We buy ward and loan equipment for the region's public hospitals, by open tender.
After knee surgery the patient's leg has to be bent and straightened for hours a day. We want a knee continuous passive motion machine that does this while the patient lies in bed.

1. Supply 1,500 machines a year, at an aimed price of €1,500 each.
2. The machine lies loose on a hospital mattress, with no fixing to the bed, and carries a leg of 30 kg.
3. It moves the knee between -10° (past straight) and 120° for every patient it fits. One full bend takes 40 s or less at the fastest setting. If power fails, the leg stays where it is.
4. It fits patients who measure 420 to 550 mm from knee to sole. The thigh setting adjusts over at least 140 mm. Both lengths can be set to within 6 mm of the leg. One nurse sets it without tools, for either leg.
5. The foot is held, and can be set at least 20° up, 35° down and 15° to each side.
6. The base is at most 1,100 mm long. The machine is at most 360 mm wide over everything that sticks out, hand control apart. It weighs at most 14 kg, so that one person can carry it.
7. The patient holds a control with a stop key, and a second stop key is on the machine. The motion reverses when the leg resists. A 12 mm test finger can't enter the drive.
8. It runs on 230 V through our standard detachable leads (IEC 60320 C13 connector), draws no more than 60 W in steady running, and meets IEC 60601-1.
9. It is wiped down daily. A spilled cup must not reach mains parts or circuit boards. Whatever touches the leg comes off for washing without tools.

---

**What a 30 kg leg asks**

The leg weighs 294 N. I take 170 N on the thigh and 130 N on the calf as the normal case, and all of it on the calf as the bad case. The patient may also push back, so the frame is also checked against the drive's full force. Width, mass and price all argue for few motors.

**One motor, low in the base**

The obvious drive is a gearmotor at the hip axle. Near straight, a leg on the calf support lies about 0.45 m out, and links that carry it alone need 294 × 0.45 = 132 N·m. That means a large reducer at the side, where width is scarce.

I choose a slider-crank. Two long links rise from a hip axle 18 mm above the bed and meet the calf frame. A strut from the calf frame ends in a carriage, which a screw pulls along a central rail. The motor lies across the foot end. Ankle, foot and leg lengths are set by hand, which saves motors and money.

The hard place is near straight. With the carriage 835 mm from the axle, the links' upper pivot lies 413 mm along and 107 mm above that line. It rises 413 / (2 × 107) = 1.9 mm for each millimetre of carriage travel. A leg on both supports then needs up to about 500 N, and a leg wholly on the calf up to about 680 N. Both are estimates, still to be tested.

**Screw, motor and the leg that must not fall**

The screw is 12 mm with a 5 mm lead. Through a ball screw, a 0.5 N·m gearmotor would give 0.5 × 2π / 0.005 × 0.9 = 565 N, short of the 680 N above. I choose one of 0.8 N·m, which gives 905 N and which I rate at 900 N. By estimate its motor is 81 mm long, where 0.5 N·m takes 57 mm, and the housing's slanted end wall stands far enough out to clear it. A plain trapezoidal screw at 45% efficiency would give half the force, too little. A ball screw runs back under load, so the motor has a self-locking 20:1 worm, and no brake is needed. The current limit caps the force at 900 N.

At 250 rpm the carriage moves at 250 / 60 × 5 = 20.8 mm/s, and covers its 666 mm stroke in 32 s. With a 10 mm core and pinned ends, the 753 mm screw buckles at π² × 206,000 × 491 / 753² = 1,760 N, about twice the peak. Two 6000 bearings at the foot end take the thrust, and a 608 floats at the hip end.

The pivot lies 18 mm above the screw, so thrust tips the carriage with at most 900 × 0.018 = 16 N·m. Acetal sliders in the rail take that. Their friction adds an estimated 50 to 90 N near straight, so even a leg on both supports can need 500 + 90 = 590 N, more than 0.5 N·m would give. The nut drives through two shoes that can rise and fall, so it carries thrust only.

**A thigh support that turns about the patient's hip**

The simple answer is to fix the thigh shell to the long links. They turn about an axle at bed level, while the patient's hip lies higher and further back, so the shell would rub along the thigh. I hang the thigh frame from the knee pivots and steer it with two curved arms from the links. This four-bar swings it about a point near the patient's hip.

**Side frames, light but stiff at the fork**

Both sides carry the same linkage, so either leg fits. Aluminium 6061 tubes keep the mass down: 25 mm outer and 20 mm inner. A critical section is where the strut joins the calf tube. The force line from blade to link passes 77 mm from it. Near straight, the drive's peak puts 900 / cos 12° / 2 = 460 N into each side. At 500 N, a 25 × 1.5 tube sees 500 × 77 / 614 = 63 MPa, a little over half of what 6061 yields at beside a weld. That is for a single pull. In use, a leg on both supports loads the weld with 500 / cos 12° / 2 × 77 / 614 = 32 MPa, up to 56 times an hour. Its fatigue life must be worked out before release, and the tube thickened if it falls short. In deep flexion with a long thigh, that force line stands steeper than 70°. There the full 900 N could put over 900 / cos 70° / 2 = 1,300 N into each side, more than the tube can take. The controller must therefore reverse well before the peak. Should it fail to, the frame could give way under a leg, so beyond 75° of bend a comparator on the knee sensor lowers the current limit from 2.5 to 1.1 A, or 400 N. At 75° the line stands near 50°, and the full force puts 900 / cos 50° / 2 = 700 N into each side, or 700 × 77 / 614 = 88 MPa, about three quarters of that yield. At the steepest, near 73°, the lower limit puts in 400 / cos 73° / 2 = 680 N. It should still straighten a leg from 120° at the shortest thigh. The calf shell rises about 1.05 mm there for each millimetre of carriage travel, so a leg wholly on it needs 294 × 1.05 = 309 N, which leaves 91 N for friction and for lifting the frame itself. Whether that is enough is to be tested; if not, a stronger calf tube must allow a higher limit.

The thigh frame is one 4 mm sheet of S355 steel. Both side plates and the band under the leg come from it, so no weld sits in the bend.

**Lengths one nurse can set**

A friction clamp would be stepless, but its hold depends on how hard someone turns it. I use sprung 5 mm pins in holes at 10 mm pitch. In deep flexion the links stand at up to 77°. If the lower current limit failed there and one pin took all 900 / cos 77° = 4,000 N, its shear stress would be 4,000 / 19.6 = 204 MPa, still short of shearing stainless steel. A quarter turn of a knob draws the pin and parks it out, so one person can free both sides and then slide the frame.

The thigh has 17 holes over 160 mm. The calf has 18, for 400 to 570 mm from knee to sole. The foot is clamped by three hand knobs on rubber friction washers. Pegs in slots end the ankle's tilt.

**Fingers and spilled tea**

The blade from strut to carriage is 6 mm thick and runs in a 10 mm slot, closed by two rubber lips. Liquid that seeps in beside the lips runs down the rail's sloping wings into gutters and leaves by ten 4 mm drains. What gets between the lips lands in the rail, which holds no mains part or board but has no drain yet: holes must be added in its floor, between the covers. A wall that stands 9 mm above the wing's edge shuts off the mains bay. The housing is PC-ABS V0, as a mains supply lies inside.

**Making 1,500 a year**

- The rail needs about 1,100 m of profile a year, enough for its own extrusion die. The section brings the slider channels, a cable duct and the screw ports with it.
- Tubes are sawn, mitred and welded in fixtures. Bores that welding pulls out of round are reamed afterwards.
- Sheet parts are laser-cut. Pivot pins and hip bosses are turned.
- Covers, knobs and leg shells are injection moulded, with drafted walls of about 1.8 to 2.5 mm. Machined or formed covers would save the tools but cost more on each machine.
- Motor, screw, bearings, bushes, power supply, inlet and sensors are bought.

**Wires that cross a moving linkage**

The controller reads the knee angle at its hinge, because the same carriage place gives different angles at different thigh lengths. One flat four-core cable, 2.5 × 0.3 mm, runs under the calf covers, through the strut and blade, twists in the hollow pivot pin and rolls in a trough in the rail. Only the mains lead and the hand control's cord run outside the machine.

Both stop keys are in one normally closed loop that drops the motor's relay. End switches guard the rail's ends, and two comparators guard the knee's limits without the processor. A third lowers the current limit in deep flexion.

**Assembly and service**

Carriage and screw go into the rail first, then end blocks, motor, base tubes and housing. The links go on the hip axle, the calf frame is screwed to the blade, and the pivots close the linkage. Straps, shells and the hand control come last. The housing's top comes off with six screws from below. Each strap's plain end pulls out through its open clips, and the shells slip off the straps.

**Check against the brief**

1. Price: not costed. The single motor, hand settings, sawn tubes and moulded covers serve it. Suppliers' quotes must show whether it holds, and whether they can deliver for 1,500 machines a year.
2. A 30 kg leg, lying loose: met by these sums for single loads and tipping, not yet shown for fatigue, to be tested on a mattress. At the shortest thigh and 120°, the calf shell bears 133 mm behind the hip axle. There 30 kg on it alone tips the machine with 294 × 0.133 = 39 N·m, and the machine's own weight holds with only about 34 N·m, so with the axle as last support the foot end could lift. A plate welded to the cross tube therefore reaches back under the patient, with rubber feet 74 mm behind the axle. About these the leg tips with 294 × (0.133 − 0.074) = 17 N·m, and the weight holds with 34 + 122 × 0.074 = 43 N·m. The plate is 10 mm thick and lies low, as the thigh frame's band swings over it. Near straight, the same load can also need 680 N plus the sliders' friction. With 90 N of friction that is 770 × 0.005 / (2π × 0.9) = 0.68 N·m. As both loads are estimates, the motor is rated for the full 900 N, which takes 0.8 N·m.
3. Knee range: met on the drawing, to be tested. At 550 mm knee to sole, the longest thigh and 120°, the ankle's axis stands 119 mm above the rail's lips. The knob behind the heel sits straight on the yoke and reaches 114 mm from that axis, so it clears the lips by 119 − 114 = 5 mm at any tilt of the foot. On a hub of 10.5 mm it would reach 124 mm, and the two longest thigh settings would end near 116° and 112°. At 560 and 570 mm, more than is asked, the controller still ends the bend early with a long thigh. Both ends of the range are to be tested at all settings, as some reach them only about where the end switches cut in. Tolerances can cut these short, so they must be added up, and rail and screw lengthened to suit. A full bend takes 32 s at the rated speed: to be tested with a 30 kg leg. Holding without power: to be tested under load; the worm is self-locking.
4. Fit: met, with 400 to 570 mm, 160 mm of thigh travel and 10 mm steps, so within 5 mm of the leg, without tools, for either leg.
5. Foot: met, with 25° up, 40° down and 17° each way.
6. Base length 1,069 mm: met. Width 312 mm, or 321 mm with the locks drawn, both with the mains lead unplugged: met. Plugged in, its connector may stand 360 − 161 − 128 = 71 mm out of the inlet, which is to be checked on your leads. Mass about 12.4 kg: estimated, to be weighed.
7. Two stop keys: met. Test finger: missed. The 10 mm slot stops its 12 mm shank, but its narrower tip may reach the carriage. Stiffer lips must keep it out. The model that follows doesn't have them, and they hold up its release. How stiff they must be is to be found by trial: their drag on the blade must fit in the 900 − 770 = 130 N that the drive has left near straight, and in deep flexion, together with the sliders' friction and the frame's own weight, in 400 − 309 = 91 N. Reversal under load: to be tested, above all in deep flexion, where the frame relies on it and on the lower current limit, which is to be tested too.
8. Inlet: met, an IEC 60320 C14. The motor takes 24 × 1.6 = 38 W at 0.5 N·m, and about 38 × 0.68 / 0.5 = 52 W at the worst load near straight. If the power supply loses an eighth of what it draws, that is (52 + 1) / 0.875 = 61 W with the electronics, 1 W too much, and the lips' drag comes on top. The controller must therefore slow the carriage wherever the motor would take over 50 W, or (50 + 1) / 0.875 = 58 W at the mains with the electronics, for which 40 − 32 = 8 s are left. The model doesn't provide for this yet. The draw at the mains is to be measured. IEC 60601-1: to be tested.
9. Washing: met. Shells and straps come off by hand, and so does the footplate once its knob is unscrewed. Spill: to be tested on the base, and missed by the hand control, whose shells meet without a seal and need one to protect its board. Daily wiping: not shown; the covers' plastics must be tried with your disinfectants.

design.py (build123d, millimetres) builds the pieces and their assembly, and ends with product, the parts list, where each made piece names the folder of its shop programs. Its other words: bodies: what moves as one, the first standing still; joins: how the copies of a body hold; joints: a tree, each at 0 in the pose drawn; stops: copies that meet at the end of a range; loops: pins that close a linkage; couples: gears, screws, belts and cables; followers: pushed along until they touch; springs: their two ends; cables: drawn only; order: each copy with the way it comes from, and how far; show: about six seconds of the product at work; bends: pressed aside as the other moves; in_place: wound, tied or threaded where it sits; carries: the load of its use; yearly: how many are made in a year; spec: the ratings, loads, sizes and flows of such a product; turn: leaves its place by turning; drives: what moves each axis; tools: tool points with their payload; unit: two parts of one bought reducer or screw. Part 1 of 5:

FILE: design.py
"""Knee continuous passive motion machine: a screw-driven carriage works a slider-crank that bends the leg."""

import math
from functools import cache

from build123d import *


NEAR, FAR = SIDES = (-1, 1)
DRAFT = 1  # degrees, on mouldings
WALL = 2.5  # of the covers and shells
RUNNING = 0.06  # what a journal is under its bore

# Linkage
HIP_Z = 18
LINK_Y, CALF_Y = 121.1, 115  # middles of the side tubes
LINK_ANGLE, CALF_ANGLE, THIGH_ANGLE = 26.6, -9.3, 30
FOOT_KINK, HEAD_KINK = 50, 45  # the link's two mitres
LINK_FOOT, LINK_RUN, LINK_HEAD = 36, 351, 65
LUG_X, LUG_DROP = 110, 26  # the link's pin on the calf frame, from the knee
ARM_ON_LINK = 216
ARM_ON_THIGH = 186
FORK_X, FORK_ANGLE = 250, 34  # where the strut leaves the calf tubes
PIVOT_X, PIVOT_Z = 714, 44  # the strut's pin in the carriage
ANKLE_X = 466
STROKE = (-514, 152)  # takes the knee from 120 to -10 degrees at every thigh length

# Rail
RAIL_X0, RAIL_X1 = 128, 877
RAIL_Z0, RAIL_Z1 = 5.5, 56
RAIL_HALF, WING_HALF = 30, 60
WING_ROOT_Z, WING_TIP_Z = 30.5, 27
TRACK_HALF, TRACK_Z0, TRACK_Z1 = 46, 8, 25  # the sliders' channels
DUCT_Y, DUCT_Z, DUCT_W, DUCT_H = 51.75, 19.5, 6.5, 10
PORTS = [(side * y, z) for side in SIDES for y, z in ((25, 50.5), (53, 10))]
PORT_TAP = 12
CABLE_BUSH, DUCT_ENTRY_X = (4, 6, 4.5, 8), 183
TROUGH_Y, TROUGH_Z, TROUGH_W, TROUGH_T, TROUGH_TOP = 25.5, 34.5, 4, 1.5, 41  # the knee's flat cable rolls in it
FLAT_W, FLAT_T, FLAT_GROOVE_W, FLAT_GROOVE_DEPTH, FLAT_HOLE_D, JOINER_HOLE_D = 2.5, 0.3, 8, 0.5, 4, 8  # that cable and its way
BLOCK_BUSHES = [(-DUCT_Y, DUCT_Z), (TROUGH_Y, TROUGH_Z + 1)]
SLOT_W, SLOT_X = 10, 140
FLOOR_SCREWS = [(x, side * 53) for x in (170, 625, 840) for side in SIDES]
SADDLE_XS = (154, 176, 598)
EARTH_X = 690
LIP_X0, LIP_X1, LIP_HALF, LIP_H = 121, 887, 15, 9.3

# Base tubes and hip axle
TUBE_D, TUBE_WALL = 25, 2.5
NOTCH_D = 25.2  # cutter that notches one tube to another
BASE_Y, BASE_X0, BASE_X1 = 84, 4, 612
SADDLE_L, SADDLE_W = 16, 18
CROSS_HALF, CROSS_WALL = 107, 3
HIP_BUSH = (18, 20, 17, 26)  # bore, seat, length, flange
HIP_BOSS_D, HIP_BOSS_L, HIP_POCKET_R = 27, 26, 8.5
SPIGOT_FLATS, SPIGOT_L, HIP_WEB, CAP_PLUG_D = 12, 12, 3, 14
AXLE_POCKET = (SPIGOT_FLATS, HIP_BUSH[0] + 0.1, 2.5)
HIP_CAP_D, HIP_CAP_H, CAP_DEPTH, CAP_RING = 17, 3.4, 3, 0.25
HIP_FOOT_L, HIP_FOOT_W = 130, 16
TAIL_X0, TAIL_X1, TAIL_HALF, TAIL_T = -85, -10, 75, 10  # the plate behind the cross tube; the thigh frame's band swings over it
TAIL_FEET = [(-74, side * 55) for side in SIDES]
MAGNET_D, MAGNET_L = 6, 16  # across the axle, in line with the near base tube
ANGLE_X, ANGLE_D, ANGLE_L, ANGLE_FLAT = 13.5, 10, 25, 4.5  # the sensor in that tube, which reads the magnet through the cross tube's wall
HOLDER_D, HOLDER_L, HOLDER_SCREW_X = 19.6, 20, 26

# Drive
SCREW_Z, SCREW_D, LEAD = 26, 12, 5
HIP_PLATE_T, BLOCK_T, BLOCK_SIDE_Z = 10, 18, 46
FIXED_BEARING, LOOSE_BEARING = (10, 26, 8), (8, 22, 7)
SHOULDER_X = RAIL_X1 + BLOCK_T - 2 * FIXED_BEARING[2]
THREAD_L = SHOULDER_X - RAIL_X0 + 2
JOURNAL_L, DRIVE_END_L = 21, 10
NUT_D, NUT_L, NUT_FLANGE_D, NUT_FLANGE_T, NUT_FLATS, NUT_PCD = 24, 40, 40, 10, 30, 32
TRUNNION_X, TRUNNION_T, TRUNNION_PIN_D, TRUNNION_PIN_L = -44, 12, 6, 14
NUT_FLOAT, TRUNNION_PLAY = 1, 0.4  # of the nut in the carriage: up and down, and to each side
SHOE_W, SHOE_T, SHOE_SLOT_Z = 10, 6, 19.5
BUFFER_Y, BUFFER_Z, BUFFER_D, BUFFER_H, BUFFER_STUD, BUFFER_WELL_D = 36, 16.5, 15, 15, 6, 17
SENSOR_L, SENSOR_Z, SENSOR_GAP = 30, 40, 1
FLAG_X, FLAG_D, FLAG_H = -31, 7, 4  # the head of a screw in the carriage's side, which alone comes near enough to work the end switches
RETAINER_W, RETAINER_PITCH, RETAINER_BORE = 36, 26, 21
STEEL_T = 2
MOTOR_X = 928
GEARBOX_L, GEARBOX_W, GEARBOX_H, GEARBOX_END = 54, 38, 31, 20
MOTOR_D, MOTOR_L, ENCODER_D, ENCODER_L = 31, 81, 20, 10
MOTOR_HOLES = [(x, y) for x in (15, -29) for y in (-14, 14)]
MOTOR_SHAFT_D, MOTOR_SHAFT_L = 8, 15
BRACKET_X, BRACKET_ZS, BRACKET_LEG_Z = RAIL_X1 + BLOCK_T / 2, (28, 40), 22
BRACKET_BORE, BRACKET_WEB = 14, (38, 48)
COUPLING_X, COUPLING_D, COUPLING_L, COUPLING_HUB = 900.5, 20, 25, 8.5
CARRIAGE_X0, CARRIAGE_X1, CARRIAGE_HALF, CARRIAGE_TOP = -57, 9, 19, 52
WING_Y, WING_Z0, WING_Z1 = 41.5, 11, 22
PRONG_Y, PRONG_TOP, LEDGE_Z, LEDGE_T = 26.5, 32, 44.5, 1.5
FORK_HALF, FORK_END = NUT_FLANGE_D / 2 + TRUNNION_PLAY, TRUNNION_X + TRUNNION_T / 2 + TRUNNION_PLAY
NUT_ROOM = TRUNNION_X - TRUNNION_T / 2 + NUT_L - NUT_FLANGE_T + 1 - CARRIAGE_X0
SHIM_T, SHIM_W = 0.5, 10
BLADE_SLOT_W, BLADE_SLOT_X, BLADE_SLOT_Z = 8.2, -42, 30
SLIDER_PLAY, SLIDER_W, SLIDER_SCREWS = 0.25, 16, (-46, -2)
SLIDER_BACK, SLIDER_H, SLIDER_GROOVE = TRACK_HALF - SLIDER_PLAY, TRACK_Z1 - TRACK_Z0 - 2 * SLIDER_PLAY, WING_Z1 - WING_Z0 + 0.2
BLADE_BUSH, BLADE_PIN_BORE, BLADE_WAY_D = (8, 10, 6.5, 15), 5, 3
BLADE_JOURNAL_D, BLADE_SEAT_D = BLADE_BUSH[0] - 0.02, BLADE_BUSH[0] + 0.04
SENSOR_OUT = RAIL_HALF - CARRIAGE_HALF - FLAG_H - SENSOR_GAP
SENSOR_XS = [PIVOT_X + end + FLAG_X + side * (FLAG_D / 2 - 1) for side, end in zip(SIDES, STROKE)]  # the flag reaches each 1 mm before the stroke's end
CROSSING, LEAD_CLIP_YS = 909, (-22, 22)  # where the leads cross the machine, under the coupling

# Housing and sleeve
FLOOR_Z, PARTING_Z, TOP_Z, SHOULDER_Z = 3, 20, 58.5, 42.5
NECK_X, NECK_HALF = 571, 103
DECK_HALF, DECK_X, END_X, END_R = 75, 588, 982, 35
FLANK_X0, FLANK_X1, FLANK_HALF, FLARE, FLANK_R = 600, 958, 126, 2, 20
BELLY_R, FLANK_BLEND, SHOULDER_SLOPE = 14, 3, 20
HOUSING_SCREWS = [(x, side * 112) for x in (620, 726, 870) for side in SIDES]
BOSS_Z, BOSS_HOLE = 32, 12.3  # where the halves' bosses meet
HOUSING_FEET = [(x, side * y) for x, y in ((600, 84), (895, 98)) for side in SIDES]
STANDOFF_H = 6
SUPPLY_AT, SUPPLY_L, SUPPLY_W, SUPPLY_H, SUPPLY_PITCH = (792, 96), 101.6, 50.8, 29, (95.3, 44.5)
MAIN_AT, MAIN_L, MAIN_W, MAIN_PITCH = (792, -96), 110, 54, (101, 45)
BOARD_T = 1.6
SOCKETS = {"supply": (48, 8), "motor": (48, -8), "encoder": (34, -21), "panel": (13, -21), "foot switch": (37, 21), "hip switch": (25, 21), "control": (9, 21),
           "hip angle": (-6, 21), "knee": (-10, -22)}  # on the main board
PANEL_SOCKET = (-9.5, -38)  # under the panel board
INLET_X, INLET_Z, PLATE_L, PLATE_H, PLATE_T, PLATE_INSET = 677, 22.5, 90, 33, 2, 4.2
PLATE_RIB_L, PLATE_RIB_T, PLATE_RIB_H = 82, 1.9, 9
INLET_SHIFT, SOCKET_SHIFT, DIVIDER_SHIFT, INLET_CUT, WINDOW_L = 9, -28, -17.5, (47.5, 27.5), 76
RIB_T, RIB_DRAFT = 1.3, 0.6
DAM_Y, DAM_TOP, DAM_X1, NEAR_DAM_X0, NEAR_DAM_TOP = 67, 36, 853, 725, 30  # walls between the gutters beside the rail and the boards
GUTTER_Y, DRAIN_D, LEAD_GRIP_H = 63.5, 4, 7
DRAIN_XS = [640 + 60 * i for i in range(5)]
LEAD_GRIP_XS = [(a + b) / 2 for a, b in zip(DRAIN_XS, DRAIN_XS[1:])]
INLET_DRAINS, INLET_DRAIN_D = [(675, 108), (705, 108)], 2.5
DRIP_Y, DRIP_H = 38, 3.5
LAP_X, LAP_H, LAP_INSET = 608, 2, 1.3  # the lower half's tongue stands inside the upper half's rim
MAINS_CLIP_X, MAINS_CLIP_Z = 720, 26
PANEL_X, PANEL_HALF, PANEL_LOW_Z = 882, 68, 24
OVERLAY_X, OVERLAY_L, OVERLAY_W, OVERLAY_T = 911.5, 45, 131, 0.5
STOP_KEY_D, START_KEY_D, ARROW_KEY_D, KEY_RIM, KEY_SEAT = 18, 13, 10, 2, 1
KEY_X, KEY_PITCH = 925, 18
PANEL_KEYS = [((909, 47), STOP_KEY_D), ((KEY_X, 0), START_KEY_D), *[((KEY_X, side * KEY_PITCH), ARROW_KEY_D) for side in SIDES]]
LAMPS = [(904 + 8 * i, -36) for i in range(4)]
PANEL_SCREWS = [(x, side * y) for x, y in ((911, 12), (926, 48)) for side in SIDES]
PANEL_BOARD_X, PANEL_BOARD_L, PANEL_BOARD_W, KEY_ROOM = 917.5, 33, 112, 6.7
PANEL_BOARD_TOP = TOP_Z - KEY_ROOM
SLEEVE_X0, SLEEVE_X1, SLEEVE_HALF, SLEEVE_TOP_HALF, SLEEVE_SEAM_Z, SLEEVE_KNEE_Z = 107, 192, 100.4, 33, 10.5, 28.8
TRAY_INSET, SLEEVE_EDGE_R = 3, 2
SLEEVE_SCREWS = [(RAIL_X0 - HIP_PLATE_T / 2, side * 44.4) for side in SIDES]
HIP_PLATE_WING_Z = 29
TRAY_FEET = [(150, side * 80) for side in SIDES]

# Hand control
HAND_AT, HAND_L, HAND_W, HAND_H, HAND_R = (815, 168), 140, 56, 20, 10
HAND_PARTING, HAND_WALL, HAND_EDGE_R = 9, 2, 3
HAND_KEYS = [((-42, 0), STOP_KEY_D), ((-18, 0), START_KEY_D), *[((2, 17 * i), ARROW_KEY_D) for i in (-1, 0, 1)]]
HAND_SCREWS = [(x, side * 19) for x in (-48, -12, 58) for side in SIDES]
DISPLAY_X, DISPLAY_WINDOW = 34, (20, 32)
FACE_L, FACE_W, FACE_T = 130, 48, 2
HAND_BOARD_L, HAND_BOARD_W, HAND_SOCKET_X = 128, 48, -56
HAND_BOARD_TOP = HAND_H - KEY_ROOM
CORD_D, GRIP_D, COIL_R, COIL_TURNS, COIL_PITCH = 3.5, 8, 11, 24, 8.5  # it stretches to 1.8 m

# Telescopes and their locks
SLIDE_D, SLIDE_WALL, SHEATH_WALL = 20, 3, 1.5
PITCH, INDEX_D, INDEX_SINK = 10, 5.2, 6.2
THIGH_LOCK, THIGH_MOUTH, THIGH_SLIDE_L = 160, 146, 218
THIGH_HOLES = [30 + PITCH * i for i in range(17)]
CALF_LOCK, CALF_TUBE_X, CALF_MOUTH, CALF_TAIL = 278.5, 37, 307, 195
CALF_HOLES = [CALF_LOCK + PITCH * i for i in range(-4, 14)]
TICK_W, TICK_DEPTH = 1, 0.4
THIGH_RANGE, CALF_RANGE = (-132, THIGH_HOLES[-1] - THIGH_LOCK), (CALF_LOCK - CALF_HOLES[-1], CALF_LOCK - CALF_HOLES[0])
LINER_FLANGE = 2
THIGH_LINER = (THIGH_SLIDE_L - THIGH_RANGE[1] - THIGH_MOUTH, THIGH_LOCK - THIGH_MOUTH)  # its length, which stops the slide at the last hole, and its lock's place
CALF_LINER = (CALF_MOUTH - CALF_TAIL - CALF_RANGE[1], CALF_MOUTH - CALF_LOCK)
PLUG_HEAD, PLUG_L, PLUG_FLATS, PLUG_LIP_Z, TAIL_PIN_D, TAIL_PIN_L, TAIL_PIN_IN = 3, 12, 20.2, 1.6, 3, 18, 6
SHEATH_D = 30  # over the dark covers
COLLAR_HALF, SEAT_D, SEAT_TOP, KNOB_WELL_D = 18, 27.4, 27, 24
NOSE_D, NOSE_Z, LOCK_THREAD, LOCK_HEAD_Z, LOCK_TOP, LOCK_HEAD_D, LOCK_BORE = 8.5, 10.4, 10, 19, 23, 13, 6.6
PIN_D, PIN_TIP, PIN_COLLAR_Z, SPRING_Z, SPRING_TOP, STEM_D, PIN_TOP = 5, 6.4, 10.2, 12.4, 21.5, 4, 30
LOCK_THREAD_Z, LOCK_PITCH, LOCK_FLATS, LOCK_PULL, GUIDE_D = 12.7, 1, 11, 4.6, 4.8
SPRING_D, SPRING_WIRE, SPRING_COILS, SPRING_FREE = 6, 0.5, 5, 13
KNOB_WALL, KNURL_D, KNOB_HOLE_D, KNOB_HOLE_L, KNOB_PILOT_D = 1.8, 3, 2.95, 7.5, 2.5
LOCK_KNOB = (23.4, 5, 12.4, 7, 6.4, 8)  # diameter, face above the boss's foot, skirt, fin, its root, boss
LOCK_TURN, CAM_Z, CAM_GAP, CAM_LUG, CAM_ANGLE = 90, -2, 0.2, (9, 13.2, 2.7), 15
LOCK_CAM = [(-11, 6), (-9, 0), (9, 0), (30, 1.5), (51, 3), (72, 4.6), (78, 4.6), (84, 4.2), (98, 4.2), (99, 6)]  # turn and fall of the skirt's edge: ramp, crest, rest notch

# Pivots, arms and thigh frame
SHEET_T, LUG_T = 4, 6
PIVOT_BUSH, END_PLAY = (10, 12, 5, 18), 0.1
PIVOT_WASHER, SHEET_PLAY = (10.2, 15, 0.5), 0.6  # the play takes up the sheet's tolerance and its coat
SLEEVE_L = PIVOT_BUSH[2] + PIVOT_WASHER[2] + SHEET_PLAY
SLEEVE_HEAD_D, SLEEVE_HEAD_T, PIVOT_THREAD = 15, 1.5, 5
EYE_R, EYE_FREE, EYE_TONGUE = 11, 16, 18
ARM_BOSS_L, ARM_BOSS_CROWN = 18, 7
ARM_W, ARM_TIP_R, ARM_BEND_R, ARM_ANGLE, ARM_RISE_ANGLE = 30, 11, 32, -12, 93
THIGH_W, EAR_X0, EAR_X1, EAR_TOP = 44, -217, -155, 35.4
BAND_W, BAND_X, BAND_SWEEP = 40, -198, 0.36  # middle at the plate's axis + 8; shift for each mm round the band
BAND_PATH = [(0, -90, 0), (62, -36, 54), (LINK_Y - 16, -30, 16), (LINK_Y, -THIGH_W / 2, 0)]

# Calf frame
KNEE_R, KNEE_HALF, KNEE_SHELL_L, KNEE_LUG_R, KNEE_TONGUE = 24.5, 16, 72, 20, 20
KNEE_PIN_HALF, KNEE_PIN_HEAD_D, BUTTON_D, BUTTON_TOP = 10.5, 16, 15, 19
KNEE_BLEND = 2
KNEE_LUG_T, KNEE_TONGUE_W = 10, 20
KNEE_LUG_SHIFT = (LUG_T - KNEE_LUG_T) / 2
KNEE_STOPS, STOP_R, STOP_D, STOP_L, KNEE_SEAT_D = (-12, 125), 15, 6, 16, 8  # hard stops, just past the range of use
KNEE_SENSOR_D, KNEE_SENSOR_T, KNEE_ROTOR_D, KNEE_ROTOR_BORE, ROTOR_FLOAT = 40, 4, 26, 20, 0.3  # under the far knee shell
ROTOR_PEG_R, ROTOR_PEG_ANGLES, ROTOR_HOLE_D = 11.5, (90, 180), 2.5
CALF_SENSOR, CALF_SENSOR_UP, CALF_MAGNET = (4, 4, 3), 11, (9.5, 6)  # in the far carrier's last post, and in the tail plug that passes it
STRUT_WAY_X = 32
LUG_BASE, WELD_CHAMFER = 36, 2
STRUT_START, STRUT_APEX, STRUT_R, STRUT_HOLE_X = 7, 242, 90, 50
NECK_FACE, NECK_W, NECK_L, NECK_SCREW_Y, PAD_T, FLANGE_T = 263, 28, 46, 16, 4, 5
BLADE_T, BLADE_R, BLADE_ROOT = 6, 9, (-13, 9)
BLADE_CRANK = ((291, -21), (306, -3))  # under the lips it turns toward the foot, which lifts the heel in flexion
CARRIER_X, CARRIER_HALF, POST_END, POST_W, BAY_W, RIDGE_TOP, POST_TOP = 155, 82.8, 77, 9, 41, 23.5, 26
BAY_X = POST_END - POST_W - BAY_W / 2
RIDGE_DEPTH, RIDGE_R, CLIP_UP, CARRIER_SCREW_UP = 11, 6, 21, 18.5
KEEL_HALF, KEEL_DEPTH, KEEL_SCREWS, KEEL_BOSS_H, CLAMP_GAP = 11, 20.5, [(-6, -17), (6, -17)], 9, 0.3  # the keel is short, to clear the link's head in full flexion
BLOCK_X0, BLOCK_X1, BLOCK_REACH = -11.8, 63, 62
COVER_BORE = 25.4

# Straps, clips and shells
STRAP_W, STRAP_T = 38, 1.5
BED_T, BED_R, CLIP_OUT, CLIP_W, CLIP_PIN_D = 2.5, 2, 8.6, 40, 3
CLIP_LONG_PIN, CLIP_SHORT_PIN, CLIP_HOLE_D, CLIP_KNURL = 152, 60, 2.95, 6
CLIP_TEETH, CLIP_BITE = (1.6, 0.4, -0.8, -2, -3.2), 5.2
BUCKLE_HALF, BUCKLE_TOP, BUCKLE_BED_TOP, BUCKLE_END, BUCKLE_H = 31, 5.5, 3.5, -18.5, 14.5
BUCKLE_SCREWS, THIGH_SCREW_D, THIGH_SCREW_L = [(-12, -4), (12, -4)], 3, 6
THIGH_CLIP_UP, FOOT_CLIP_Z, FOOT_STRAP_UP = 32.5, 3.5, 86.5
TAB_W, TAB_L, TAB_T, TAB_GRIP = 41, 30, 2.5, 10
THIGH_SHELL_R, THIGH_SHELL_AXIS, THIGH_SHELL_RIM, THIGH_SHELL_HALF = 84.5, 25, 5, 104
THIGH_SHELL_ENDS, THIGH_SHELL_FLARE = ((-264, -283), (-141, -136)), (-212, 13.5)  # at the rim, at the bottom
CALF_SHELL_R, CALF_SHELL_AXIS, CALF_SHELL_RIM, CALF_SHELL_HALF = 72.5, -7, -26, 80
CALF_SHELL_ENDS = ((69, 90), (247, 243))
THIGH_SLOT, CALF_SLOT = (89.5, 95.5), (70.4, 75.4)
SHELL_EDGE_R = 1.5
GATE_W = 4
FOOT_ARCH_Z, FOOT_ARCH_H, FOOT_ARCH_R, FOOT_ARCH_LEAN = -6, 54.5, 42, 26

# Foot
YOKE_Y, YOKE_BACK, YOKE_H, YOKE_LOBE_R = 100, 85, 42, 29
POINTER_W, POINTER_L = 16, 35  # under the yoke's lobe, from its centre
YOKE_PATH = [(0, YOKE_BACK, 0), (60, YOKE_BACK - 8, -8), (YOKE_Y - 8, 61, -8), (YOKE_Y, -YOKE_H / 2, 0)]
TWIST_DROP = 13
HUB_D, HUB_TOP_D, HUB_WAIST, HUB_H, HUB_FLOOR, HUB_TUBE_END, HUB_SCREW_X = 45, 39.5, 20, 36, 22, 10, -11.5
PEG_R, PEG_D, PEG_ARC, PEG_PLAY, ANKLE_RANGE, TWIST_RANGE = 16, 3.6, 20, 0.6, (-25, 40), (-17, 17)
FRICTION_T, FRICTION_BORE = 1, 38
CLAMP_KNOB = (36, 9.5, 9, 12, 8.4, 13.4)
HUB_PLATE_D, HUB_PLATE_T, ANKLE_STUD_L, TWIST_BOLT_L = 35.5, 5, 45, 20
INSERT_D, INSERT_L = 7, 10
KNOB_WASHER = (6.2, 11, 2)
SOLE_X, SOLE_T, SOLE_HALF, TOE_UP, TOE_R, HEEL_UP, RIM_H, HEEL_DEPTH = 64, 3, 48, 234, 22, -12, 11.5, 69
RIM_R, HEEL_BEVEL = 1.5, (18, 7)
SOLE_RIBS, SPOKES = (5.5, 16), 6
STUD_D = 6  # of the ankle's clinch studs, and of the square neck of a carriage bolt DIN 603 M6

TAP_DRILL = {3: 2.5, 4: 3.3, 5: 4.2, 6: 5}
PILOT = {2.9: 2.3, 3.5: 2.7}
UP = (Align.CENTER, Align.CENTER, Align.MIN)
DOWN = (Align.CENTER, Align.CENTER, Align.MAX)
CUT = Mode.SUBTRACT
ON_EDGE, ALONG, OVER = Rot(90, 0, 0), Rot(0, 90, 0), Rot(180, 0, 0)


def sin(angle):
    return math.sin(math.radians(angle))


def cos(angle):
    return math.cos(math.radians(angle))


def tan(angle):
    return math.tan(math.radians(angle))


def polar(length, angle, start=(0, 0)):
    return (start[0] + length * cos(angle), start[1] + length * sin(angle))


def raised(angle):
    """Turns a frame's X axis up by the angle, in the side view."""
    return Rot(0, -angle, 0)


def spot(frame, x=0, y=0, z=0):
    return (frame * Pos(x, y, z)).position


def outward(frame, side, x=0, y=0, z=0, out=1):
    """A place on one side of a frame, whose Z points away from the machine's middle; toward it if out is -1."""
    return frame * Pos(x, side * y, z) * Rot(-90 * side * out, 0, 0)


def inward(frame, side, x=0, y=0, z=0):
    return outward(frame, side, x, y, z, -1)


def upright(frame, side, x=0, y=0, z=0, out=1):
    """The same, but turned end for end where Y would point down."""
    return frame * Pos(x, side * y, z) * Rot(0, 0, 90 + 90 * side * out) * Rot(90, 0, 0)


def sided(frame, side, x=0, y=0, z=0, out=1):
    """A place on one side of a frame, whose Y points outward."""
    return frame * Pos(x, side * y, z) * Rot(90 - 90 * side * out, 0, 0)


def seen_from(frame, point):
    """A point of the side view in the frame's X and Z."""
    local = (frame.inverse() * Pos(point)).position
    return (local.X, local.Z)


# Frames of the links: X along the member, Y across the machine
HIP = Pos(0, 0, HIP_Z) * raised(LINK_ANGLE + FOOT_KINK)
LINK = HIP * Pos(LINK_FOOT, 0, 0) * raised(-FOOT_KINK)
HEAD = LINK * Pos(LINK_RUN, 0, 0) * raised(HEAD_KINK)
CALF = Pos(spot(HEAD, LINK_HEAD)) * raised(CALF_ANGLE) * Pos(-LUG_X, 0, LUG_DROP)
THIGH = Pos(CALF.position) * raised(THIGH_ANGLE)
STRUT = CALF * Pos(FORK_X, 0, 0) * raised(-FORK_ANGLE)
ARM = Pos(spot(LINK, ARM_ON_LINK))
YOKE = CALF * Pos(ANKLE_X, 0, 0)
SOLE = YOKE * Plane((SOLE_X, 0, -TWIST_DROP), x_dir=(0, 1, 0), z_dir=(1, 0, 0)).location
ARM_SPACER_L = TUBE_D / 2 + ARM_BOSS_CROWN - SHEET_T / 2
ARM_Y = LINK_Y + SHEET_T + ARM_SPACER_L + END_PLAY + 1
HUB_Y = YOKE_Y + SHEET_T / 2 + FRICTION_T
BLADE_EYE = seen_from(STRUT, (PIVOT_X, 0, PIVOT_Z))
BLADE_X = NECK_FACE + PAD_T + FLANGE_T
BLADE_WAY = Pos(BLADE_EYE) * Rot(0, 0, math.degrees(math.atan2(BLADE_EYE[1], BLADE_EYE[0] - BLADE_X)))  # on the blade: at its eye, with X along the flat cable's hole
BLADE_WAY_L = math.dist((BLADE_X, 0), BLADE_EYE)
ARM_TIP = seen_from(ARM, spot(THIGH, -ARM_ON_THIGH))
WING_SLOPE = math.degrees(math.atan2(WING_ROOT_Z - WING_TIP_Z, WING_HALF - RAIL_HALF))
DUCT_ENTRY = Pos(DUCT_ENTRY_X, -DUCT_Y, WING_TIP_Z + (WING_HALF - DUCT_Y) * tan(WING_SLOPE)) * Rot(WING_SLOPE, 0, 0)
INLET = Pos(INLET_X, FLANK_HALF + (INLET_X - FLANK_X0) * tan(FLARE) - PLATE_INSET, INLET_Z) * Rot(0, 0, FLARE)
SUPPLY_SCREWS, MAIN_SCREWS = ([(x + i * px / 2, y + j * py / 2) for i in SIDES for j in SIDES] for (x, y), (px, py) in ((SUPPLY_AT, SUPPLY_PITCH), (MAIN_AT, MAIN_PITCH)))
THIGH_PLATE_HOLES = [((0, 0), PIVOT_BUSH[1]), ((-ARM_ON_THIGH, 0), PIVOT_THREAD + 0.2), *[((x - ARM_ON_THIGH, THIGH_CLIP_UP + z), THIGH_SCREW_D) for x, z in BUCKLE_SCREWS]]
NUT_HOLES = [polar(NUT_PCD / 2, 45 + 90 * i) for i in range(4)]
RETAINER_HOLES = [(i * RETAINER_PITCH / 2, j * RETAINER_PITCH / 2) for i in SIDES for j in SIDES]
ACROSS = Plane((0, 0, 0), x_dir=(0, 1, 0), z_dir=(0, 0, -1))  # a plan whose first axis is Y and second X

# Paths of bent strips, from the middle outward: the centre and radius of each round, positive where it turns left
HALF_STRAP = STRAP_T / 2
BRACKET_PATH = [(0, MOTOR_X - STEEL_T / 2, 0), (WING_HALF - STEEL_T, MOTOR_X - 2 * STEEL_T, -1.5 * STEEL_T), (WING_HALF + STEEL_T / 2, RAIL_X1 + 2, 0)]
CALF_STRAP_PATH = [
    (0, CALF_SHELL_AXIS, CALF_SHELL_R + HALF_STRAP),
    (CALF_Y - RIDGE_DEPTH + RIDGE_R, RIDGE_TOP - RIDGE_R, -RIDGE_R - HALF_STRAP),
    (CALF_Y + BED_T - BED_R, RIDGE_TOP - BED_R, -BED_R - HALF_STRAP),
    (CALF_Y + BED_T + HALF_STRAP + 3.5, 18.2, 3.5),
    (CALF_Y, 0, -SHEATH_D / 2 - HALF_STRAP),
    (141.5, -34.5, 0),
]
THIGH_BED_Y, THIGH_BED_TOP = LINK_Y + SHEET_T / 2 + BED_T, THIGH_CLIP_UP + BUCKLE_BED_TOP - BED_R
THIGH_STRAP_PATH = [
    (0, THIGH_SHELL_AXIS, THIGH_SHELL_R + HALF_STRAP),
    (LINK_Y - 0.6, THIGH_BED_TOP, -BED_R - HALF_STRAP),
    (THIGH_BED_Y - BED_R, THIGH_BED_TOP, -BED_R - HALF_STRAP),
    (THIGH_BED_Y + HALF_STRAP + 6, 26.5, 6),
    (144.8, 5, -8),
    (152.8, -14, 0),
]
FOOT_STRAP_Y = SOLE_HALF + BED_T + HALF_STRAP
FOOT_ARCH_PATH = [(0, -FOOT_ARCH_H, 0), (FOOT_STRAP_Y - FOOT_ARCH_R, FOOT_ARCH_R - FOOT_ARCH_H, FOOT_ARCH_R), (FOOT_STRAP_Y, 10, 0)]
FOOT_TAIL_PATH = [(FOOT_STRAP_Y, -10, 0), (FOOT_STRAP_Y - 5, 30, 5), (FOOT_STRAP_Y - 12.5, 44.5, 0)]


def whole(half):
    """A path from one end to the other, out of its half; a first point on the middle is dropped."""
    return [(-a, b, r) for a, b, r in half[:0:-1]] + [c for c in half[:1] if c[2]] + half[1:]


def straights(path, left=0):
    """Start, end and heading of each straight between the rounds of a path, shifted to its left."""
    runs = []
    for (a, b, r), (c, d, s) in zip(path, path[1:]):
        heading = math.degrees(math.atan2(d - b, c - a) - math.asin((s - r) / math.hypot(c - a, d - b)))
        runs.append((polar(left - r, heading + 90, (a, b)), polar(left - s, heading + 90, (c, d)), heading))
    return runs


def turn(before, after, radius):
    """The angle through which a round turns a path, positive to the left."""
    return (after - before) % 360 if radius > 0 else -((before - after) % 360)


def strip(path, thickness):
    """The section of a strip bent along a path."""
    with BuildSketch() as section:
        with BuildLine():
            edges = [straights(path, side * thickness / 2) for side in SIDES]
            for side, runs in zip(SIDES, edges):
                for start, end, _ in runs:
                    Line(start, end)
                for (_, end, before), (start, _, after), (a, b, r) in zip(runs, runs[1:], path[1:]):
                    ThreePointArc(end, polar(side * thickness / 2 - r, before + turn(before, after, r) / 2 + 90, (a, b)), start)
            Line(edges[0][0][0], edges[1][0][0])
            Line(edges[0][-1][1], edges[1][-1][1])
        make_face()
    return section.sketch


def outline(*corners):
    """A polygon; a third number rounds that corner."""
    points = [c[:2] for c in corners]
    area = sum(a[0] * b[1] - a[1] * b[0] for a, b in zip(points, points[1:] + points[:1]))
    with BuildSketch() as shape:
        Polygon(*(points if area > 0 else points[::-1]), align=None)
        for x, y, radius in (c for c in corners if len(c) > 2 and c[2]):
            fillet(shape.vertices().sort_by_distance((x, y, 0))[0], radius)
    return shape.sketch


def symmetric(*half):
    """An outline out of its right half."""
    return outline(*half, *[(-c[0], *c[1:]) for c in half[::-1]])


def prism(sketch, plane, start, end, mode=Mode.ADD):
    """Extrudes a sketch between two offsets of a plane."""
    return extrude(plane.offset(start) * sketch, amount=end - start, dir=plane.z_dir, mode=mode)


def facing(point, normal):
    return Plane(point, z_dir=normal).location


def hole(place, d, depth):
    """A hole that goes down from the place."""
    with Locations(place):
        Cylinder(d / 2, depth, align=DOWN, mode=CUT)


def tapped(place, size, depth):
    """A blind thread, drilled 3 mm deeper."""
    hole(place, size, depth)
    hole(place, TAP_DRILL[size], depth + 3)


def countersunk(place, d, head, depth):
    hole(place, d, depth)
    with Locations(place):
        Cone(d / 2, head / 2, (head - d) / 2, align=DOWN, mode=CUT)


def post(at, root, tip, d, draft=DRAFT, mode=Mode.ADD):
    """A drafted boss or core pin from height root to height tip, where it is d across."""
    wide = d / 2 + abs(tip - root) * tan(draft)
    with Locations((*at, min(root, tip))):
        Cone(*((wide, d / 2) if tip > root else (d / 2, wide)), abs(tip - root), align=UP, mode=mode)


def spun(*corners):
    """Revolves a profile of (radius, z) about Z."""
    return revolve(Plane.XZ * outline(*corners), Axis.Z)


def tube(d, wall, start, end):
    """A tube along X."""
    with BuildSketch() as ring:
        Circle(d / 2)
        Circle(d / 2 - wall, mode=CUT)
    return prism(ring.sketch, Plane.YZ, start, end)


def mitre(x, angle, keep):
    split(bisect_by=Plane((x, 0, 0), z_dir=(cos(angle), 0, sin(angle))), keep=keep)


# ---------------------------------------------------------------- base


def rail_section():
    with BuildSketch() as section:
        add(symmetric((WING_HALF, RAIL_Z0, 2), (WING_HALF, WING_TIP_Z, 3), (RAIL_HALF, WING_ROOT_Z, 3), (RAIL_HALF, RAIL_Z1, 3)))
        inner = RAIL_HALF - WALL
        add(symmetric((TRACK_HALF, TRACK_Z0, 0.5), (TRACK_HALF, TRACK_Z1, 0.5), (inner, TRACK_Z1, 2), (inner, 46, 1), (20.5, 46, 2), (20.5, RAIL_Z1 - WALL, 1)), mode=CUT)
        lip, under = TROUGH_Y - TROUGH_W / 2, TROUGH_Z - TROUGH_T
        add(outline((lip - TROUGH_T, under, 0.5), (inner, under), (inner, TROUGH_Z), (lip, TROUGH_Z, 0.5), (lip, TROUGH_TOP, 0.5), (lip - TROUGH_T, TROUGH_TOP, 0.5)))
        with Locations(*[(side * DUCT_Y, DUCT_Z) for side in SIDES]):
            RectangleRounded(DUCT_W, DUCT_H, 1.5, mode=CUT)
        with Locations(*PORTS):
            Circle(TAP_DRILL[4] / 2, mode=CUT)
        with Locations(*[(side * 24.5, RAIL_Z1) for side in SIDES]):
            Circle(0.8, mode=CUT)  # trim grooves
    return section.sketch


def make_rail():
    with BuildPart() as rail:
        prism(rail_section(), Plane.YZ, RAIL_X0, RAIL_X1)
        with BuildSketch(Plane.XY.offset(RAIL_Z1)):
            with Locations(((SLOT_X + END_X) / 2, 0)):
                SlotCenterToCenter(END_X - SLOT_X, SLOT_W)
        extrude(amount=-2 * WALL, mode=CUT)
        for y, z in PORTS:
            hole(facing((RAIL_X0, y, z), (-1, 0, 0)), 4, PORT_TAP)
            hole(facing((RAIL_X1, y, z), (1, 0, 0)), 4, PORT_TAP)
        for x, y in FLOOR_SCREWS:
            hole(Pos(x, y, RAIL_Z0) * Rot(180, 0, 0), 4, 11)
        for side in SIDES:
            for x in SADDLE_XS:
                hole(facing((x, side * WING_HALF, HIP_Z), (0, side, 0)), 5, 8)
        hole(facing((EARTH_X, WING_HALF, HIP_Z), (0, 1, 0)), 4, 8)
        for x in SENSOR_XS:
            hole(facing((x, -RAIL_HALF, SENSOR_Z), (0, -1, 0)), 8, 2 * WALL)
        hole(DUCT_ENTRY, CABLE_BUSH[1], 6)
    return rail.part


def lip_section():
    """The two lips meet over the slot, and the blade presses them aside."""
    gap = 0.05
    with BuildSketch() as section:
        with BuildLine():
            ThreePointArc((LIP_HALF, 0), (9.4, 6.6), (gap, LIP_H))
            Line((gap, LIP_H), (gap, LIP_H - 1.5))
            ThreePointArc((gap, LIP_H - 1.5), (7.6, 5.9), (12.6, 1.5))
            Polyline((12.6, 1.5), (8, 1.5), (8, 0), (LIP_HALF, 0))
        make_face()
    return section.sketch


def make_slot_lip():
    with BuildPart() as lip:
        prism(lip_section(), Plane.YZ, (LIP_X0 - LIP_X1) / 2, (LIP_X1 - LIP_X0) / 2)
    return lip.part


def make_base_tube():
    """Its screws pass the outer wall and seat on the inner one, which is at +Y; the tapped hole also vents the weld."""
    with BuildPart() as base:
        tube(TUBE_D, TUBE_WALL, BASE_X0, BASE_X1)
        Cylinder(NOTCH_D / 2, 2 * TUBE_D, rotation=(90, 0, 0), mode=CUT)
        for x in SADDLE_XS:
            mouth = facing((x, -TUBE_D / 2, 0), (0, -1, 0))
            hole(mouth, 9, TUBE_D - TUBE_WALL)
            hole(mouth, 5.5, TUBE_D)
        hole(facing((HOLDER_SCREW_X, TUBE_D / 2, 0), (0, 1, 0)), 4, 2 * TUBE_WALL)
    return base.part


def make_sensor_holder():
    """It centres the angle sensor in the near base tube; the set screw passes it and bears on the sensor's flat."""
    with BuildPart() as holder:
        spun((ANGLE_D / 2 + 0.05, 0), (HOLDER_D / 2 - 0.5, 0), (HOLDER_D / 2, 0.5), (HOLDER_D / 2, HOLDER_L), (ANGLE_D / 2 + 0.05, HOLDER_L))
        hole(facing((HOLDER_D / 2, 0, HOLDER_SCREW_X - ANGLE_X), (1, 0, 0)), 4.2, HOLDER_D / 2)
    return holder.part


def hip_foot_section():
    return saddle_section(HIP_FOOT_W, HIP_Z)


def make_hip_foot():
    """A rubber strip under the cross tube, where the leg's weight bears in flexion."""
    with BuildPart() as foot:
        prism(hip_foot_section(), Plane.XY, -HIP_FOOT_L / 2, HIP_FOOT_L / 2)
    return foot.part


def make_cross_tube():
    with BuildPart() as cross:
        Cylinder(TUBE_D / 2, 2 * CROSS_HALF)
        Cylinder(TUBE_D / 2 - CROSS_WALL, 2 * CROSS_HALF, mode=CUT)
        for side in SIDES:
            countersunk(facing((0, 0, side * CROSS_HALF), (0, 0, side)), HIP_BUSH[1], HIP_BUSH[1] + 1, HIP_BUSH[2] + 1)
    return cross.part


def make_tail_plate():
    """It lies on the bed behind the cross tube, and keeps the foot end down when a short thigh is fully bent."""
    with BuildPart() as tail:
        with BuildSketch(Plane.XY.offset(FLOOR_Z)):
            add(outline((TAIL_X0, -TAIL_HALF, 20), (TAIL_X1, -TAIL_HALF), (TAIL_X1, TAIL_HALF), (TAIL_X0, TAIL_HALF, 20)))
        extrude(amount=TAIL_T)
        fillet(tail.edges().group_by(Axis.Z)[-1].filter_by(lambda e: e.center().X < TAIL_X1 - 1), 3)
        with Locations((0, 0, HIP_Z)):
            Cylinder(NOTCH_D / 2, 4 * TAIL_HALF, rotation=(90, 0, 0), mode=CUT)
    return tail.part


def saddle_section(width, back):
    """A block that lies on a frame tube at the origin, with its flat back toward +Y."""
    with BuildSketch() as section:
        toe = math.sqrt((TUBE_D / 2) ** 2 - min(width / 2 - 1, 11) ** 2)
        add(symmetric((width / 2, toe, 0.4), (width / 2, back, 0.5)))
        Circle(TUBE_D / 2, mode=CUT)
    return section.sketch


def make_tube_saddle():
    with BuildPart() as saddle:
        prism(saddle_section(SADDLE_W, BASE_Y - WING_HALF), Plane.XY, -SADDLE_L / 2, SADDLE_L / 2)
        hole(facing((0, BASE_Y - WING_HALF, 0), (0, 1, 0)), 5.5, TUBE_D)
    return saddle.part


def end_outline(wing_top):
    return symmetric((WING_HALF, RAIL_Z0, 2), (WING_HALF, wing_top, 2), (RAIL_HALF, wing_top, 5.5), (RAIL_HALF, RAIL_Z1, 3))


def end_holes(top):
    """What both ends of the rail have: its four screws, and the threads of two buffers."""
    for y, z in PORTS:
        hole(Pos(y, z, top), 4.5, top)
    for side in SIDES:
        hole(Pos(side * BUFFER_Y, BUFFER_Z, top), 4, top)


def make_hip_plate():
    with BuildPart() as plate:
        extrude(end_outline(HIP_PLATE_WING_Z), amount=HIP_PLATE_T)
        end_holes(HIP_PLATE_T)
        countersunk(Pos(0, SCREW_Z, HIP_PLATE_T), LOOSE_BEARING[1], LOOSE_BEARING[1] + 1, HIP_PLATE_T)
        for _, y in SLEEVE_SCREWS:
            hole(facing((y, HIP_PLATE_WING_Z, HIP_PLATE_T / 2), (0, 1, 0)), 3.4, HIP_PLATE_WING_Z)
    return plate.part


def make_thrust_block():
    with BuildPart() as block:
        extrude(end_outline(BLOCK_SIDE_Z), amount=BLOCK_T)
        end_holes(BLOCK_T)
        countersunk(Pos(0, SCREW_Z, BLOCK_T), FIXED_BEARING[1], FIXED_BEARING[1] + 1, 2 * FIXED_BEARING[2])
        hole(Pos(0, SCREW_Z, BLOCK_T), RETAINER_BORE, BLOCK_T)
        for y, z in RETAINER_HOLES:
            tapped(Pos(y, SCREW_Z + z, BLOCK_T), 4, 8)
        for at in BLOCK_BUSHES:
            hole(Pos(*at, BLOCK_T), CABLE_BUSH[1], BLOCK_T)
        for side in SIDES:
            hole(Pos(side * BUFFER_Y, BUFFER_Z, BLOCK_T - BUFFER_STUD), BUFFER_WELL_D, BLOCK_T)
            for z in BRACKET_ZS:
                tapped(facing((side * WING_HALF, z, BLOCK_T / 2), (side, 0, 0)), 4, 8)
    return block.part


def make_bearing_retainer():
    with BuildPart() as retainer:
        with BuildSketch():
            RectangleRounded(RETAINER_W, RETAINER_W, 5)
            Circle(RETAINER_BORE / 2, mode=CUT)
            with Locations(*RETAINER_HOLES):
                Circle(4.5 / 2, mode=CUT)
        extrude(amount=STEEL_T)
    return retainer.part


def make_motor_bracket():
    low, high = SCREW_Z - GEARBOX_W / 2, SCREW_Z + GEARBOX_W / 2
    with BuildPart() as bracket:
        prism(strip(whole(BRACKET_PATH), STEEL_T), ACROSS, -high, -low)
        for side in SIDES:  # the leads pass under the legs
            prism(outline((side * BRACKET_WEB[0], low), (side * BRACKET_WEB[1], BRACKET_LEG_Z), (side * 70, BRACKET_LEG_Z), (side * 70, low)), Plane.YZ, RAIL_X1, MOTOR_X, CUT)
            for z in BRACKET_ZS:
                hole(facing((BRACKET_X, side * (WING_HALF + STEEL_T), z), (0, side, 0)), 4.5, STEEL_T)
        for y, z, d in [(0, 0, BRACKET_BORE)] + [(y, z, 4.5) for y, z in MOTOR_HOLES]:
            hole(facing((MOTOR_X, y, SCREW_Z + z), (1, 0, 0)), d, STEEL_T)
    return bracket.part


def carriage_section():
    """The flat cable is stuck on the ledge."""
    with BuildSketch() as section:
        add(symmetric((WING_Y, WING_Z0, 0.5), (WING_Y, WING_Z1, 0.5), (PRONG_Y, WING_Z1, 1), (PRONG_Y, PRONG_TOP, 0.5), (CARRIAGE_HALF, PRONG_TOP, 1), (CARRIAGE_HALF, CARRIAGE_TOP, 1)))
        add(outline((CARRIAGE_HALF, LEDGE_Z - LEDGE_T), (PRONG_Y, LEDGE_Z - LEDGE_T, 0.5), (PRONG_Y, LEDGE_Z, 0.5), (CARRIAGE_HALF, LEDGE_Z)))
    return section.sketch

def make_carriage():
    """The nut lies clear in it, and drives it by two shoes that are free to rise and fall in the slots of its fork."""
    with BuildPart() as carriage:
        prism(carriage_section(), Plane.YZ, CARRIAGE_X0, CARRIAGE_X1)
        mouth = facing((CARRIAGE_X0, 0, SCREW_Z), (-1, 0, 0))
        hole(mouth, NUT_D + 2 * NUT_FLOAT, NUT_ROOM)
        hole(mouth, SCREW_D + 2 * NUT_FLOAT + 1, CARRIAGE_X1 - CARRIAGE_X0)
        prism(symmetric((FORK_HALF, 0), (FORK_HALF, PRONG_TOP + 1), (WING_Y, PRONG_TOP + 1), (WING_Y, CARRIAGE_TOP)), Plane.YZ, CARRIAGE_X0, FORK_END, CUT)
        with BuildSketch(Plane.XY.offset(SHOE_SLOT_Z)):
            with Locations((TRUNNION_X, 0)):
                SlotCenterToCenter(2 * PRONG_Y, SHOE_W + 0.1, rotation=90)
        extrude(amount=PRONG_TOP, mode=CUT)
        with BuildSketch(Plane.XY.offset(BLADE_SLOT_Z)):
            SlotCenterToCenter(-2 * BLADE_SLOT_X, BLADE_SLOT_W)
        extrude(amount=CARRIAGE_TOP, mode=CUT)
        hole(facing((0, -CARRIAGE_HALF, PIVOT_Z), (0, -1, 0)), BLADE_BUSH[1], CARRIAGE_HALF + PRONG_Y)
        for side in SIDES:
            for x in SLIDER_SCREWS:
                tapped(facing((x, side * WING_Y, BUFFER_Z), (0, side, 0)), 3, 8)
        tapped(facing((FLAG_X, -CARRIAGE_HALF, SENSOR_Z), (0, -1, 0)), 4, 9.5)
    return carriage.part


def make_trunnion():
    """Screwed to the nut's flange. Its pins lie on the screw's axis, so the nut takes no tilt; its sides bear the torque."""
    with BuildPart() as trunnion:
        Box(NUT_FLANGE_D, NUT_FLATS, TRUNNION_T, align=DOWN)
        countersunk(Location(), NUT_D + 0.1, NUT_D + 1.1, TRUNNION_T)
        for at in NUT_HOLES:
            hole(Pos(at), 4, TRUNNION_T)
        hole(facing((NUT_FLANGE_D / 2, 0, -TRUNNION_T / 2), (1, 0, 0)), TRUNNION_PIN_D - 0.02, NUT_FLANGE_D)
    return trunnion.part


def make_nut_shoe():
    with BuildPart() as shoe:
        Box(SHOE_W, SHOE_W, SHOE_T, align=DOWN)
        hole(Location(), TRUNNION_PIN_D + 0.05, SHOE_T)
    return shoe.part


def make_blade_pin():
    """It turns with the blade; the flat cable comes in by the cross hole, and twists in the bore."""
    bore, journal, seat, half = BLADE_PIN_BORE / 2, BLADE_JOURNAL_D / 2, BLADE_SEAT_D / 2, BLADE_T / 2
    with BuildPart() as pin:
        spun((bore, -CARRIAGE_HALF), (journal - 0.4, -CARRIAGE_HALF), (journal, 0.8 - CARRIAGE_HALF), (journal, -half - 1), (seat, -half), (seat, half), (journal, half + 1), (journal, CARRIAGE_HALF), (bore, CARRIAGE_HALF))
        hole(facing((seat, 0, 0), (1, 0, 0)), BLADE_WAY_D + 0.5, 2 * seat)
    return pin.part


def make_slider():
    with BuildPart() as slider:
        with BuildSketch() as section:
            with Locations((SLIDER_BACK, 0)):
                Rectangle(SLIDER_W, SLIDER_H, align=(Align.MAX, Align.CENTER))
            with Locations((WING_Y + SHIM_T, 0)):
                Rectangle(SLIDER_W, SLIDER_GROOVE, align=(Align.MAX, Align.CENTER), mode=CUT)
        prism(section.sketch, Plane.YZ, CARRIAGE_X0 + 1, CARRIAGE_X1 - 1)
        for x in SLIDER_SCREWS:
            countersunk(facing((x, SLIDER_BACK, 0), (0, 1, 0)), 3.4, 7.2, 4)
    return slider.part


def make_slider_shim():
    """Picked from 0.1 to 1 thick, or left out, so that the carriage has 0.3 to 0.5 of play in its own rail."""
    with BuildPart() as shim:
        with BuildSketch():
            with Locations(((CARRIAGE_X0 + CARRIAGE_X1) / 2, 0)):
                RectangleRounded(CARRIAGE_X1 - CARRIAGE_X0 - 2, SHIM_W, 1)
            with Locations(*[(x, 0) for x in SLIDER_SCREWS]):
                Circle(3.4 / 2, mode=CUT)
        extrude(amount=SHIM_T)
    return shim.part


# ---------------------------------------------------------------- covers of the base


def housing_profile(hip_low, hip_high, end, height, hip_r, end_r, wall):
    """A side view of half the housing, up from the parting, and 2 past it."""
    lean, hip_wall = (hip_high - hip_low) / height, 1.25 * wall
    return outline((hip_low + hip_wall - 2 * lean, -2), (end - wall + 2 * tan(1.5), -2), (end - wall - height * tan(1.5), height - wall, end_r - wall), (hip_high + hip_wall - wall * lean, height - wall, max(hip_r - wall, 1)))


@cache
def housing_body(upper, wall=0):
    """The outside of a half of the housing; with a wall, the room inside it."""
    deck = TOP_Z - PARTING_Z if upper else PARTING_Z - FLOOR_Z
    flank, slant = ((SHOULDER_Z - PARTING_Z) if upper else deck) / cos(1.5), (FLANK_X1 - FLANK_X0) / cos(FLARE)
    middle = housing_profile(NECK_X + 2, DECK_X if upper else NECK_X + 3, END_X, deck, 4, END_R if upper else BELLY_R, wall)
    flank_frame = Pos(FLANK_X0, wall - FLANK_HALF, 0) * Rot(0, 0, -FLARE) * Rot(90 - 1.5, 0, 0)

    def outer(depth=0, inset=0):
        return (flank_frame * Pos(0, 0, -depth) * housing_profile(0, 1, slant, flank, 12 if upper else 4, FLANK_R if upper else BELLY_R, wall + inset)).face()

    if upper and not wall:  # the shoulder rolls over into the flank
        roll = [outer(FLANK_BLEND * (1 - sin(a)), FLANK_BLEND * (tan(45 - SHOULDER_SLOPE / 2) - cos(a))) for a in (SHOULDER_SLOPE, 45 + SHOULDER_SLOPE / 2, 90)]
    else:
        roll = [outer()]
    if upper:
        neck = symmetric((NECK_HALF - 1.24 * wall + 2 * (NECK_HALF - DECK_HALF) / deck, -2), (DECK_HALF - wall / 2, deck - wall))
    else:
        neck = symmetric((NECK_HALF - wall, -2), (NECK_HALF - wall - 0.5, deck - wall, 15 - wall))
    with BuildPart() as body:
        loft([(Plane.XZ.offset(DECK_HALF) * middle).face(), roll[0]], ruled=True)
        if upper and not wall:
            loft(roll)
        elif not wall:
            fillet(body.faces().sort_by(Axis.Y)[0].edges().filter_by(lambda e: e.center().Z > 0), FLANK_BLEND)
        mirror(about=Plane.XZ)
        prism(middle, Plane.XZ, -DECK_HALF, DECK_HALF)
        prism(neck, Plane.YZ, NECK_X - 2, FLANK_X0 + 4)
        split(bisect_by=Plane((NECK_X + wall, 0, 0), z_dir=(cos(DRAFT), 0, -sin(DRAFT))))
    shape = body.part if upper else body.part.mirror(Plane.XY)
    return shape.transformed(offset=(0, 0, PARTING_Z))


def rail_opening():
    """Lets the rail through a cover's end wall."""
    return symmetric((WING_HALF + 0.9, 0), (WING_HALF + 0.4, WING_TIP_Z + 0.4), (RAIL_HALF + 0.9, WING_ROOT_Z + 1.5), (RAIL_HALF + 0.3, RAIL_Z1))


def rail_notch():
    """Lets the rail through a tray's end wall."""
    return symmetric((WING_HALF + 0.3, RAIL_Z0), (WING_HALF + 0.6, PARTING_Z + 1))


def tube_openings(toward):
    """Let the base tubes through an end wall that is open upward (1) or downward (-1)."""
    radius = TUBE_D / 2 + 0.3
    with BuildSketch() as openings:
        with Locations(*[(side * BASE_Y, HIP_Z) for side in SIDES]):
            Circle(radius)
            add(symmetric((radius, 0), (radius + 0.2, toward * 9)))
    return openings.sketch


def inlet_window():
    half = PLATE_H / 2 - 0.7
    return symmetric((WINDOW_L / 2, -half, 2), (WINDOW_L / 2 + 0.4, PARTING_Z - INLET_Z), (WINDOW_L / 2, half, 2))


def plate_grooves(root, toward):
    """Two grooved posts, from the height root up (1) or down (-1) to the parting; they hold the connector plate's ends."""
    with BuildPart() as grooves:
        for side in SIDES:
            with BuildSketch(Plane(INLET).offset(root - INLET_Z)):
                with Locations((side * PLATE_L / 2, -PLATE_T / 2)):
                    Rectangle(5.4, 7)
            extrude(amount=abs(PARTING_Z - root) - 0.5, dir=(0, 0, toward), taper=DRAFT)
        with BuildSketch(Plane(INLET).offset(-toward * PLATE_H / 2)):
            with Locations((0, -PLATE_T / 2)):
                Rectangle(PLATE_L + 0.2, PLATE_T + 0.1)
        extrude(amount=PLATE_H, dir=(0, 0, toward), taper=-0.6, mode=CUT)
    return grooves.part


def rib(start, end, root, tip, thickness=RIB_T):
    """A drafted wall between two places of the plan, from the height root to the height tip."""
    (a, b), (c, d) = start, end
    with BuildSketch(Plane.XY.offset(tip)) as crest:
        with Locations(((a + c) / 2, (b + d) / 2)):
            Rectangle(abs(c - a) + thickness, abs(d - b) + thickness)
    extrude(crest.sketch, amount=abs(tip - root), dir=(0, 0, root - tip), taper=-RIB_DRAFT)


def lap(inset, start, height):
    """What lies inside the upper half's rim, so far in from its outside."""
    with BuildPart() as inside:
        with Locations((start, 0, PARTING_Z)):
            Box(END_X, 3 * FLANK_HALF, height, align=(Align.MIN, Align.CENTER, Align.MIN))
        add(housing_body(True, inset), mode=Mode.INTERSECT)
    return inside.part


def dams():
    """They keep what runs off the rail from the boards. On the far side they shut the mains in, and the control's lead lies outside, pinched in the gutter."""
    root, divider = FLOOR_Z + WALL - 0.5, spot(INLET, DIVIDER_SHIFT, -PLATE_T - PLATE_RIB_H - 1.5)
    floor, grip = FLOOR_Z + WALL, CORD_D / 2 - 0.1
    with BuildPart() as end:
        rib((DAM_X1, DAM_Y), (DAM_X1, 2 * FLANK_HALF), root, PARTING_Z - 0.5)
        add(housing_body(False, WALL / 2), mode=Mode.INTERSECT)
    with BuildPart() as walls:
        rib((divider.X, DAM_Y), (DAM_X1, DAM_Y), root, DAM_TOP)
        rib((divider.X, DAM_Y), (divider.X, divider.Y), root, DAM_TOP)
        add(end.part)
        rib((NEAR_DAM_X0, -DAM_Y), (DAM_X1, -DAM_Y), root, NEAR_DAM_TOP)
        for x in LEAD_GRIP_XS:
            rib((x, WING_HALF + 1), (x, DAM_Y), root, floor + LEAD_GRIP_H)
            prism(Pos(GUTTER_Y, floor) * symmetric((grip, 0), (grip + 0.1, LEAD_GRIP_H)), Plane.YZ, x - RIB_T, x + RIB_T, CUT)
    return walls.part


def key_seats(keys, top):
    """Each key's rim lies in a recess, and a hole under its stem passes the wall."""
    for at, d in keys:
        hole(Pos(*at, top), d + 2 * KEY_RIM + 0.6, KEY_SEAT)
        hole(Pos(*at, top), d - 2, WALL)
